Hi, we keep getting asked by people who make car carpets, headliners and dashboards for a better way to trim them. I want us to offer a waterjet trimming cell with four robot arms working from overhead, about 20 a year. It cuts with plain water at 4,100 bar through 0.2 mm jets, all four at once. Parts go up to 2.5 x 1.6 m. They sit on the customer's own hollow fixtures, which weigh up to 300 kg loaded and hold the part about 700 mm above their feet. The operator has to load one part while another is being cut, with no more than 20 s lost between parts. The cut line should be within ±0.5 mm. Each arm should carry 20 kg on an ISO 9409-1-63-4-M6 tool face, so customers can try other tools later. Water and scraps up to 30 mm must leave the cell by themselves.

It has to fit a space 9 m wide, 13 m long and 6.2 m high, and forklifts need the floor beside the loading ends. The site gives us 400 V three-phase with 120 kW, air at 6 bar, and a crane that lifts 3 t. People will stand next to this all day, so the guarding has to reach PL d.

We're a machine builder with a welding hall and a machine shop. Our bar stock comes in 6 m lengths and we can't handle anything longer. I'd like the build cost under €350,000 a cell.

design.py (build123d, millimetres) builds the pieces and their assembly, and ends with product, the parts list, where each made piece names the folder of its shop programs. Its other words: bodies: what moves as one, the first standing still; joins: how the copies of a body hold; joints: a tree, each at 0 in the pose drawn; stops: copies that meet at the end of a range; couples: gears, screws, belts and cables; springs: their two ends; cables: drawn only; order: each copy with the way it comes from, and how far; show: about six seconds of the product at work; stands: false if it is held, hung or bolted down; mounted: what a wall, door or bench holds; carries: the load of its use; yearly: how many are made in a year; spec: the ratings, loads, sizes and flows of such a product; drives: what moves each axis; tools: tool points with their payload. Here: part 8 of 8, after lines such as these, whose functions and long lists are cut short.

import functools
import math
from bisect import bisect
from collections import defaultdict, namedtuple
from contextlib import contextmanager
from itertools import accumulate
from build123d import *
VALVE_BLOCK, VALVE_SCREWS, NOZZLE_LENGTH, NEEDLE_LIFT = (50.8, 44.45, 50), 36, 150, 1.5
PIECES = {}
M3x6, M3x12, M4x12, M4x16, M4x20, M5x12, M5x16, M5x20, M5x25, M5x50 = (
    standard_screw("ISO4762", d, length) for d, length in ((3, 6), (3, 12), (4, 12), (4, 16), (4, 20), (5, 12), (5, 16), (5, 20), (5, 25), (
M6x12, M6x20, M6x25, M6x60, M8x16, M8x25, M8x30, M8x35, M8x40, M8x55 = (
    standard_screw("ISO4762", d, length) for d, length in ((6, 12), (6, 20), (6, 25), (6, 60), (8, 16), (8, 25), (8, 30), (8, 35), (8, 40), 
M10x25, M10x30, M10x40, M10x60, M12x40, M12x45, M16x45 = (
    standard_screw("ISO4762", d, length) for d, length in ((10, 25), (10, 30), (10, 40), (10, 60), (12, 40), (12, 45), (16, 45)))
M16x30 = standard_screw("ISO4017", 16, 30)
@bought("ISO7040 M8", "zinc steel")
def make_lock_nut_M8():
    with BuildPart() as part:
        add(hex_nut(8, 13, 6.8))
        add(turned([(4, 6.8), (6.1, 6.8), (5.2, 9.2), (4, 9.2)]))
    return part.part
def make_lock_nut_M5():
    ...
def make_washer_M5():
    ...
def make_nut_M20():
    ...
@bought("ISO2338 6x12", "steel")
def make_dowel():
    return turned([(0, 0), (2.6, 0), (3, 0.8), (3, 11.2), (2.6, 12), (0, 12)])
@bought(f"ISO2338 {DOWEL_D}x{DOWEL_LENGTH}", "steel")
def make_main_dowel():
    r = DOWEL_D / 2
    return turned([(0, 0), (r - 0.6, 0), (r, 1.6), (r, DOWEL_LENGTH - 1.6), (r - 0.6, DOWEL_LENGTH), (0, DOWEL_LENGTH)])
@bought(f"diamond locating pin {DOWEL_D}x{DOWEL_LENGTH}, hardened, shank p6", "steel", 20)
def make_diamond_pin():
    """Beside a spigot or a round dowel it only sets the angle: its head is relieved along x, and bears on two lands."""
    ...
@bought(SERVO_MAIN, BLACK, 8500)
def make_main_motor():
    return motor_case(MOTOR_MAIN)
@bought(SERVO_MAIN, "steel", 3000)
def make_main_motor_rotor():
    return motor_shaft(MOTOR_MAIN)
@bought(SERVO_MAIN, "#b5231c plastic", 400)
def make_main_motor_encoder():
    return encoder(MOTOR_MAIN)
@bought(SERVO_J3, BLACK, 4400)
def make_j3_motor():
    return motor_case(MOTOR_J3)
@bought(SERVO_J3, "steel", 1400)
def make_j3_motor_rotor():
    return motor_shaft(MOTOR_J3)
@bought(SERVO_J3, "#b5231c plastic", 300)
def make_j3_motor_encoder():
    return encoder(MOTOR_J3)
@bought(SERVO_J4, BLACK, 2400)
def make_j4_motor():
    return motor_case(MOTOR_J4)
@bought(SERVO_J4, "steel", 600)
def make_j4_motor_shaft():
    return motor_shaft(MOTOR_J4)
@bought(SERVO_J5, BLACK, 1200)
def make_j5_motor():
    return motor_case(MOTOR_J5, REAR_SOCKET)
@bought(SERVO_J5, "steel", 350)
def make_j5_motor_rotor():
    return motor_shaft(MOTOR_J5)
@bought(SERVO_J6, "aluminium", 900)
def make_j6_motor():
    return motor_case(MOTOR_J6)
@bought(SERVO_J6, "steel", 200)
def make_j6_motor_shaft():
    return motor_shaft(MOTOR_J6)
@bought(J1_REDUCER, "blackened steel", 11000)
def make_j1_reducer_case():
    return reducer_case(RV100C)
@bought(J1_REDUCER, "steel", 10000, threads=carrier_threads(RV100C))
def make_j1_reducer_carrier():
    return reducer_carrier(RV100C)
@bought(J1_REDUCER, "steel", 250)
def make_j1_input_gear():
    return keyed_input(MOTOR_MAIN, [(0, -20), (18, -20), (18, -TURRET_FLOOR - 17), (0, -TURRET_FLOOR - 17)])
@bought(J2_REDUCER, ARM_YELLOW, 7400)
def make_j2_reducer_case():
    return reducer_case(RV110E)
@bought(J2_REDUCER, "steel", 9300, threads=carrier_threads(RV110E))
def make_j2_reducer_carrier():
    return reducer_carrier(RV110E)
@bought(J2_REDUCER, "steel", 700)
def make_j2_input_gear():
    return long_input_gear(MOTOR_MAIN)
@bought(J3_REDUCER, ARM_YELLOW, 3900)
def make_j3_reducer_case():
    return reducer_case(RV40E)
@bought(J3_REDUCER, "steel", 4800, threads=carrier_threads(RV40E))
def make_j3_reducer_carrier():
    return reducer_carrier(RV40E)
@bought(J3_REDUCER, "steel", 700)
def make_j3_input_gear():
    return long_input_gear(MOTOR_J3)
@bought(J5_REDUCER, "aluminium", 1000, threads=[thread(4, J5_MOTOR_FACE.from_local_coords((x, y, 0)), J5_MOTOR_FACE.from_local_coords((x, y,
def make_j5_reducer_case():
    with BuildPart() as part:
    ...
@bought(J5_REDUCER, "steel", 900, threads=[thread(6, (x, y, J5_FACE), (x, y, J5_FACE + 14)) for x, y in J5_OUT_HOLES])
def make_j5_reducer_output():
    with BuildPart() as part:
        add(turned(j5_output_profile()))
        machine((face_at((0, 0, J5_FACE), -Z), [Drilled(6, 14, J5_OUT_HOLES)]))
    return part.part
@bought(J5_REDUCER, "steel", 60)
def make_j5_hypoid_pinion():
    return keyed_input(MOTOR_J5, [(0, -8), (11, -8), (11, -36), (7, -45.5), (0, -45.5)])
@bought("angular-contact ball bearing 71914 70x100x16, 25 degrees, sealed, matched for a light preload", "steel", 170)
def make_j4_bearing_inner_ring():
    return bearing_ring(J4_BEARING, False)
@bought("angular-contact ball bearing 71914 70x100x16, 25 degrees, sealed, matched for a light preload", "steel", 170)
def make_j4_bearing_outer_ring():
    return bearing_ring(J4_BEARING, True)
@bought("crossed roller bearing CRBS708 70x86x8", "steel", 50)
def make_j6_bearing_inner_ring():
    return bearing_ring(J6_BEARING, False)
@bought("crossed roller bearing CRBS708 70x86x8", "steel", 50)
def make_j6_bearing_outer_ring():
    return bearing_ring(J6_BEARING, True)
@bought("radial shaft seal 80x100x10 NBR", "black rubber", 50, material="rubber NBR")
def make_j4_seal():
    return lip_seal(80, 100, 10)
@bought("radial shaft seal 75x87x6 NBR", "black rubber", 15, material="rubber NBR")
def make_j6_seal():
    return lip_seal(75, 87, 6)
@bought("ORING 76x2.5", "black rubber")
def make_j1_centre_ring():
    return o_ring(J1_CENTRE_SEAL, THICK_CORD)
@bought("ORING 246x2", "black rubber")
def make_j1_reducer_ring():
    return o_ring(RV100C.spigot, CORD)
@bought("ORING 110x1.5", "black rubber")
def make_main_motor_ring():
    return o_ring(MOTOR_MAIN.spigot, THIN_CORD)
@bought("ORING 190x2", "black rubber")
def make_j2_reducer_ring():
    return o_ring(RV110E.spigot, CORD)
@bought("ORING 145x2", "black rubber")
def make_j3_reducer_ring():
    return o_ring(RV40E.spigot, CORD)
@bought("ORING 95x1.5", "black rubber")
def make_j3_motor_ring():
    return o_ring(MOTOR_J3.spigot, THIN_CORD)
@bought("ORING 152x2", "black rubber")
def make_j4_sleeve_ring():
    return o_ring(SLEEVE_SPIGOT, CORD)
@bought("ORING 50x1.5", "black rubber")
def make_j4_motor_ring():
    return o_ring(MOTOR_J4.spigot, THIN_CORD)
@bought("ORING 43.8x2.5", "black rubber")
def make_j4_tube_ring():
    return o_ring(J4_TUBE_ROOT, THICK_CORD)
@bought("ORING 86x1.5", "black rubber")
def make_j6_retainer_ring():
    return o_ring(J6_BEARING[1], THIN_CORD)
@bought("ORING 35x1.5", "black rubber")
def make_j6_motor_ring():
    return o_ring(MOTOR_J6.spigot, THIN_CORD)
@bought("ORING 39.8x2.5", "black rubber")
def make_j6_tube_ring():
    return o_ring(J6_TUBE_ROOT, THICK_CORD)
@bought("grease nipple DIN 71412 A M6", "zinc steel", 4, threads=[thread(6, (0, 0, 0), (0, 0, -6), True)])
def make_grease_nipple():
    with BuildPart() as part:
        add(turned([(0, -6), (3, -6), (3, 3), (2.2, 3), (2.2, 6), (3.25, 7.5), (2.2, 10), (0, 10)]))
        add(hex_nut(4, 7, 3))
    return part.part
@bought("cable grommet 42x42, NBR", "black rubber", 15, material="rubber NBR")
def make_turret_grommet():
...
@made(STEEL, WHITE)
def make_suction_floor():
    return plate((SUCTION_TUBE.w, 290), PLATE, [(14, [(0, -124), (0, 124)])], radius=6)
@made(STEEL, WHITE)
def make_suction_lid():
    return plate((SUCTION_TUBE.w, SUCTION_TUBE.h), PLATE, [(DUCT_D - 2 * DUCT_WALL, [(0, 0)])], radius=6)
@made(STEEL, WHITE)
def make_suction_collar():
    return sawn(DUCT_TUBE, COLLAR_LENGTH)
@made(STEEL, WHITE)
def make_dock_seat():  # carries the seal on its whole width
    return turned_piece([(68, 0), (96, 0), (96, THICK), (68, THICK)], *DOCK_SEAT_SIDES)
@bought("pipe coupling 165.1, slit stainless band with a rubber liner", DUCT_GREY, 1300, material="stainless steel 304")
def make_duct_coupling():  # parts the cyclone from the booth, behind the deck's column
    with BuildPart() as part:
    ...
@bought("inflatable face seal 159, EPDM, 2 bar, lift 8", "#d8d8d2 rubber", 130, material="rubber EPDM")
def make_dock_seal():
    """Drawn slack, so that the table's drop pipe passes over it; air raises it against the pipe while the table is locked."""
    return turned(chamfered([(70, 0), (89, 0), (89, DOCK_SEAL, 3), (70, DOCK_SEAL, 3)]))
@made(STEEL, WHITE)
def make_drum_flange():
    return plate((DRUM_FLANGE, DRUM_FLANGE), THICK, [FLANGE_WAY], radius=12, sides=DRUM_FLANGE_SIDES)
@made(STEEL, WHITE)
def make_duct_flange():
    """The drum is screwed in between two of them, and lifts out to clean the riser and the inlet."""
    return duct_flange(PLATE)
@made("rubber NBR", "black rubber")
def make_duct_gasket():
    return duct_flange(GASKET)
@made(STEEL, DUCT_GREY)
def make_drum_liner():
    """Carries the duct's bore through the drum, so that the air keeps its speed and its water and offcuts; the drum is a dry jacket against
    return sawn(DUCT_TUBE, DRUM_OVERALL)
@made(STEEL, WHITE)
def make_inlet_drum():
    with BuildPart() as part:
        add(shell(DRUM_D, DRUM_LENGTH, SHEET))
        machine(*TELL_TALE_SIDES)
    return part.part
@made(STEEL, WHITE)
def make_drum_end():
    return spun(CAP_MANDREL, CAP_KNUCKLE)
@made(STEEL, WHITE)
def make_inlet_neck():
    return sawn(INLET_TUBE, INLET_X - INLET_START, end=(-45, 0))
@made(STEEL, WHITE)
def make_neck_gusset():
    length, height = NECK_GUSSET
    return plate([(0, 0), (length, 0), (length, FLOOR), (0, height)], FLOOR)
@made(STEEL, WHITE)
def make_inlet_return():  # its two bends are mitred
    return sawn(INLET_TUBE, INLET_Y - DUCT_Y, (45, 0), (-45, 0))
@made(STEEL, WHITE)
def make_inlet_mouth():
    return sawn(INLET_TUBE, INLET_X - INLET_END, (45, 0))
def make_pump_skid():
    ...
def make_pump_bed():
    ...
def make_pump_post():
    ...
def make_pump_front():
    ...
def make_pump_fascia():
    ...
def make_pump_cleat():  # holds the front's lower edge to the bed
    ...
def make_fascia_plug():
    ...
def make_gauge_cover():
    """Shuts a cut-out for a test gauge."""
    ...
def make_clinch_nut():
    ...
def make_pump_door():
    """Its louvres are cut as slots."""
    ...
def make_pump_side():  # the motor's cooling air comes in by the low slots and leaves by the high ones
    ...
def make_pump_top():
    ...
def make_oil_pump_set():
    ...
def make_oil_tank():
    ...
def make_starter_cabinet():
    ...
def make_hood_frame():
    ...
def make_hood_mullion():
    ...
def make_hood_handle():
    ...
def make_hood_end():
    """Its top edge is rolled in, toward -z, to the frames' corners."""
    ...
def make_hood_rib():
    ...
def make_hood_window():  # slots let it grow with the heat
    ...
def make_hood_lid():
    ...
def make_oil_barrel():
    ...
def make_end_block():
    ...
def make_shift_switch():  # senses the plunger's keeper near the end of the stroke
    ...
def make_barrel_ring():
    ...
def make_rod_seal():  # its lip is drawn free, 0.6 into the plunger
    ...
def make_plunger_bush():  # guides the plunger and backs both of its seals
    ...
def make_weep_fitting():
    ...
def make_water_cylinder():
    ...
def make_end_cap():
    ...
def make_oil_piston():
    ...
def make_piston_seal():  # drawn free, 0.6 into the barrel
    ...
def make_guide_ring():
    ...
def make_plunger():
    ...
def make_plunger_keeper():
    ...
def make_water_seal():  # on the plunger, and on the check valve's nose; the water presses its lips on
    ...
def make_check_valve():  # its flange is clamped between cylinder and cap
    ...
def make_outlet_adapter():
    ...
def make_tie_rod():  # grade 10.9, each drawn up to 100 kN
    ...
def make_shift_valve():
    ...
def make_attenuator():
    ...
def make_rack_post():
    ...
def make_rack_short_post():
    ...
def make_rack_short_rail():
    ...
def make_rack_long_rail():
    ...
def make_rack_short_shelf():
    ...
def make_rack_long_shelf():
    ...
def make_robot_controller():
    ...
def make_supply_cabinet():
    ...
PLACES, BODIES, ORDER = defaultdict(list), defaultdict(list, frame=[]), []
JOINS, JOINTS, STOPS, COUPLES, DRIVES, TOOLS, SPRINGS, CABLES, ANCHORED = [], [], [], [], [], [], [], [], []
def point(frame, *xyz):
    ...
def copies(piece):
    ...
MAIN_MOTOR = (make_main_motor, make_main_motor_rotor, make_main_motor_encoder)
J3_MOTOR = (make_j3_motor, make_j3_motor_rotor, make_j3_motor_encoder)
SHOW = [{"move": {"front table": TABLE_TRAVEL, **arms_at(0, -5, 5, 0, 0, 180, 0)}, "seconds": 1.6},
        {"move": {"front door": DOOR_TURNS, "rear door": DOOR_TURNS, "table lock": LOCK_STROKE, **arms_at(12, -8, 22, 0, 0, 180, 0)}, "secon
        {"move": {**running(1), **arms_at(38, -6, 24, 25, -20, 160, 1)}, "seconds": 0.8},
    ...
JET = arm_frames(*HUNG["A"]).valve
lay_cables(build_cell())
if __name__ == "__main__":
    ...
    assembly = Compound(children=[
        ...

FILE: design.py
        *copies(make_deck_plate),  # Deck plate
        *copies(make_cable_cover),  # Cable cover
        *copies(make_lamp_shelf),  # Lamp shelf
        *copies(make_warning_lamp),  # Warning lamp
        *copies(make_air_unit),  # Air unit
        *copies(make_rack_short_shelf),  # Rack short shelf
        *copies(make_rack_short_rail),  # Rack short rail
        *copies(make_rack_post),  # Rack post
        *copies(make_deck_foot),  # Deck foot
        *copies(make_rack_short_post),  # Rack short post
        *copies(make_rack_long_rail),  # Rack long rail
        *copies(make_rack_long_shelf),  # Rack long shelf
        *copies(make_supply_cabinet),  # Supply cabinet
        *copies(make_robot_controller),  # Robot controller
        *copies(make_pump_bed),  # Pump bed
        *copies(make_pump_skid),  # Pump skid
        *copies(make_pump_post),  # Pump post
        *copies(make_pump_side),  # Pump side
        *copies(make_pump_cleat),  # Pump cleat
        *copies(make_pump_front),  # Pump front
        *copies(make_clinch_nut),  # Clinch nut
        *copies(make_pump_fascia),  # Pump fascia
        *copies(make_pump_top),  # Pump top
        *copies(make_hood_frame),  # Hood frame
        *copies(make_hood_end),  # Hood end
        *copies(make_hood_handle),  # Hood handle
        *copies(make_hood_rib),  # Hood rib
        *copies(make_hood_mullion),  # Hood mullion
        *copies(make_fascia_plug),  # Fascia plug
        *copies(make_gauge_cover),  # Gauge cover
        *copies(make_pump_grommet),  # Pump grommet
        *copies(make_oil_tank),  # Oil tank
        *copies(make_oil_pump_set),  # Oil pump set
        *copies(make_attenuator),  # Attenuator
        *copies(make_oil_barrel),  # Oil barrel
        *copies(make_oil_piston),  # Oil piston
        *copies(make_piston_seal),  # Piston seal
        *copies(make_guide_ring),  # Guide ring
        *copies(make_plunger),  # Plunger
        *copies(make_plunger_keeper),  # Plunger keeper
        *copies(make_barrel_ring),  # Barrel ring
        *copies(make_end_block),  # End block
        *copies(make_rod_seal),  # Rod seal
        *copies(make_plunger_bush),  # Plunger bush
        *copies(make_water_cylinder),  # Water cylinder
        *copies(make_water_seal),  # Water seal
        *copies(make_check_valve),  # Check valve
        *copies(make_end_cap),  # End cap
        *copies(make_tie_rod),  # Tie rod
        *copies(make_nut_M20),  # Nut M20
        *copies(make_outlet_adapter),  # Outlet adapter
        *copies(make_shift_switch),  # Shift switch
        *copies(make_shift_valve),  # Shift valve
        *copies(make_weep_fitting),  # Weep fitting
        *copies(make_pump_door),  # Pump door
        *copies(make_hood_window),  # Hood window
        *copies(make_washer_M5),  # Washer M5
        *copies(M5x20),  # Screw M5x20
        *copies(make_lock_nut_M5),  # Lock nut M5
        *copies(make_hood_lid),  # Hood lid
        *copies(make_starter_cabinet),  # Starter cabinet
        *copies(make_rail_post),  # Rail post
        *copies(make_mid_rail),  # Mid rail
        *copies(make_front_handrail),  # Front handrail
        *copies(make_front_toe_board),  # Front toe board
        *copies(make_left_handrail),  # Left handrail
        *copies(make_side_toe_board),  # Side toe board
        *copies(make_short_rail),  # Short rail
        *copies(make_right_handrail),  # Right handrail
        *copies(make_corner_handrail),  # Corner handrail
        *copies(make_right_toe_board),  # Right toe board
        *copies(make_short_toe_board),  # Short toe board
        *copies(make_ladder_stile),  # Ladder stile
        *copies(make_ladder_rung),  # Ladder rung
        *copies(make_ladder_tie),  # Ladder tie
        *copies(make_cage_hoop),  # Cage hoop
        *copies(make_cage_strap),  # Cage strap
        *copies(make_ladder_gate),  # Ladder gate
    ])

product = {
    "name": "Four-arm overhead waterjet trimming cell", "yearly": 20,
    "pieces": PIECES, "bodies": BODIES, "couples": COUPLES, "drives": DRIVES, "tools": TOOLS, "springs": SPRINGS, "order": ORDER, "show": SHOW,
    "joins": JOINS,
    "joints": JOINTS, "stops": STOPS,  # ranges are the bare arm's, which its controller narrows for the booth and the coils
    "cables": CABLES,
    "stands": False, "mounted": ANCHORED,  # the floor's anchor bolts are not drawn; the platforms' channels only rest on the floor
    "carries": [{"on": ["Table spine-1", "Table rib-1", "Table rib-2"], "newtons": 3000}, {"on": ["Deck plate-1", "Deck plate-2"], "newtons": 4000},
                {"on": ["Step plate-1"], "newtons": 1500}, {"on": ["Ladder rung-5"], "newtons": 1500}],
    "spec": {"size": [8106, 11660, 5619], "volts": 400, "watts": 120000,
             "flows": [{"of": "water", "bar": 4100, "bore": 0.2, "in": point(JET, 0, VALVE_FRONT + 10, INLET_Z), "out": point(JET, 0, 0, NOZZLE_TIP + 2),
                        "open": {"A jet": NEEDLE_LIFT}, "shut": {"A jet": 0}}],
             "loads": [{"in": "Water cylinder-1", "bar": 4100}, {"in": "Oil barrel-1", "bar": 210}, {"in": "Actuator housing-1", "bar": 6},
                       {"in": "Nozzle tube-1", "bar": 4100}],
             "grams": 15000000}}
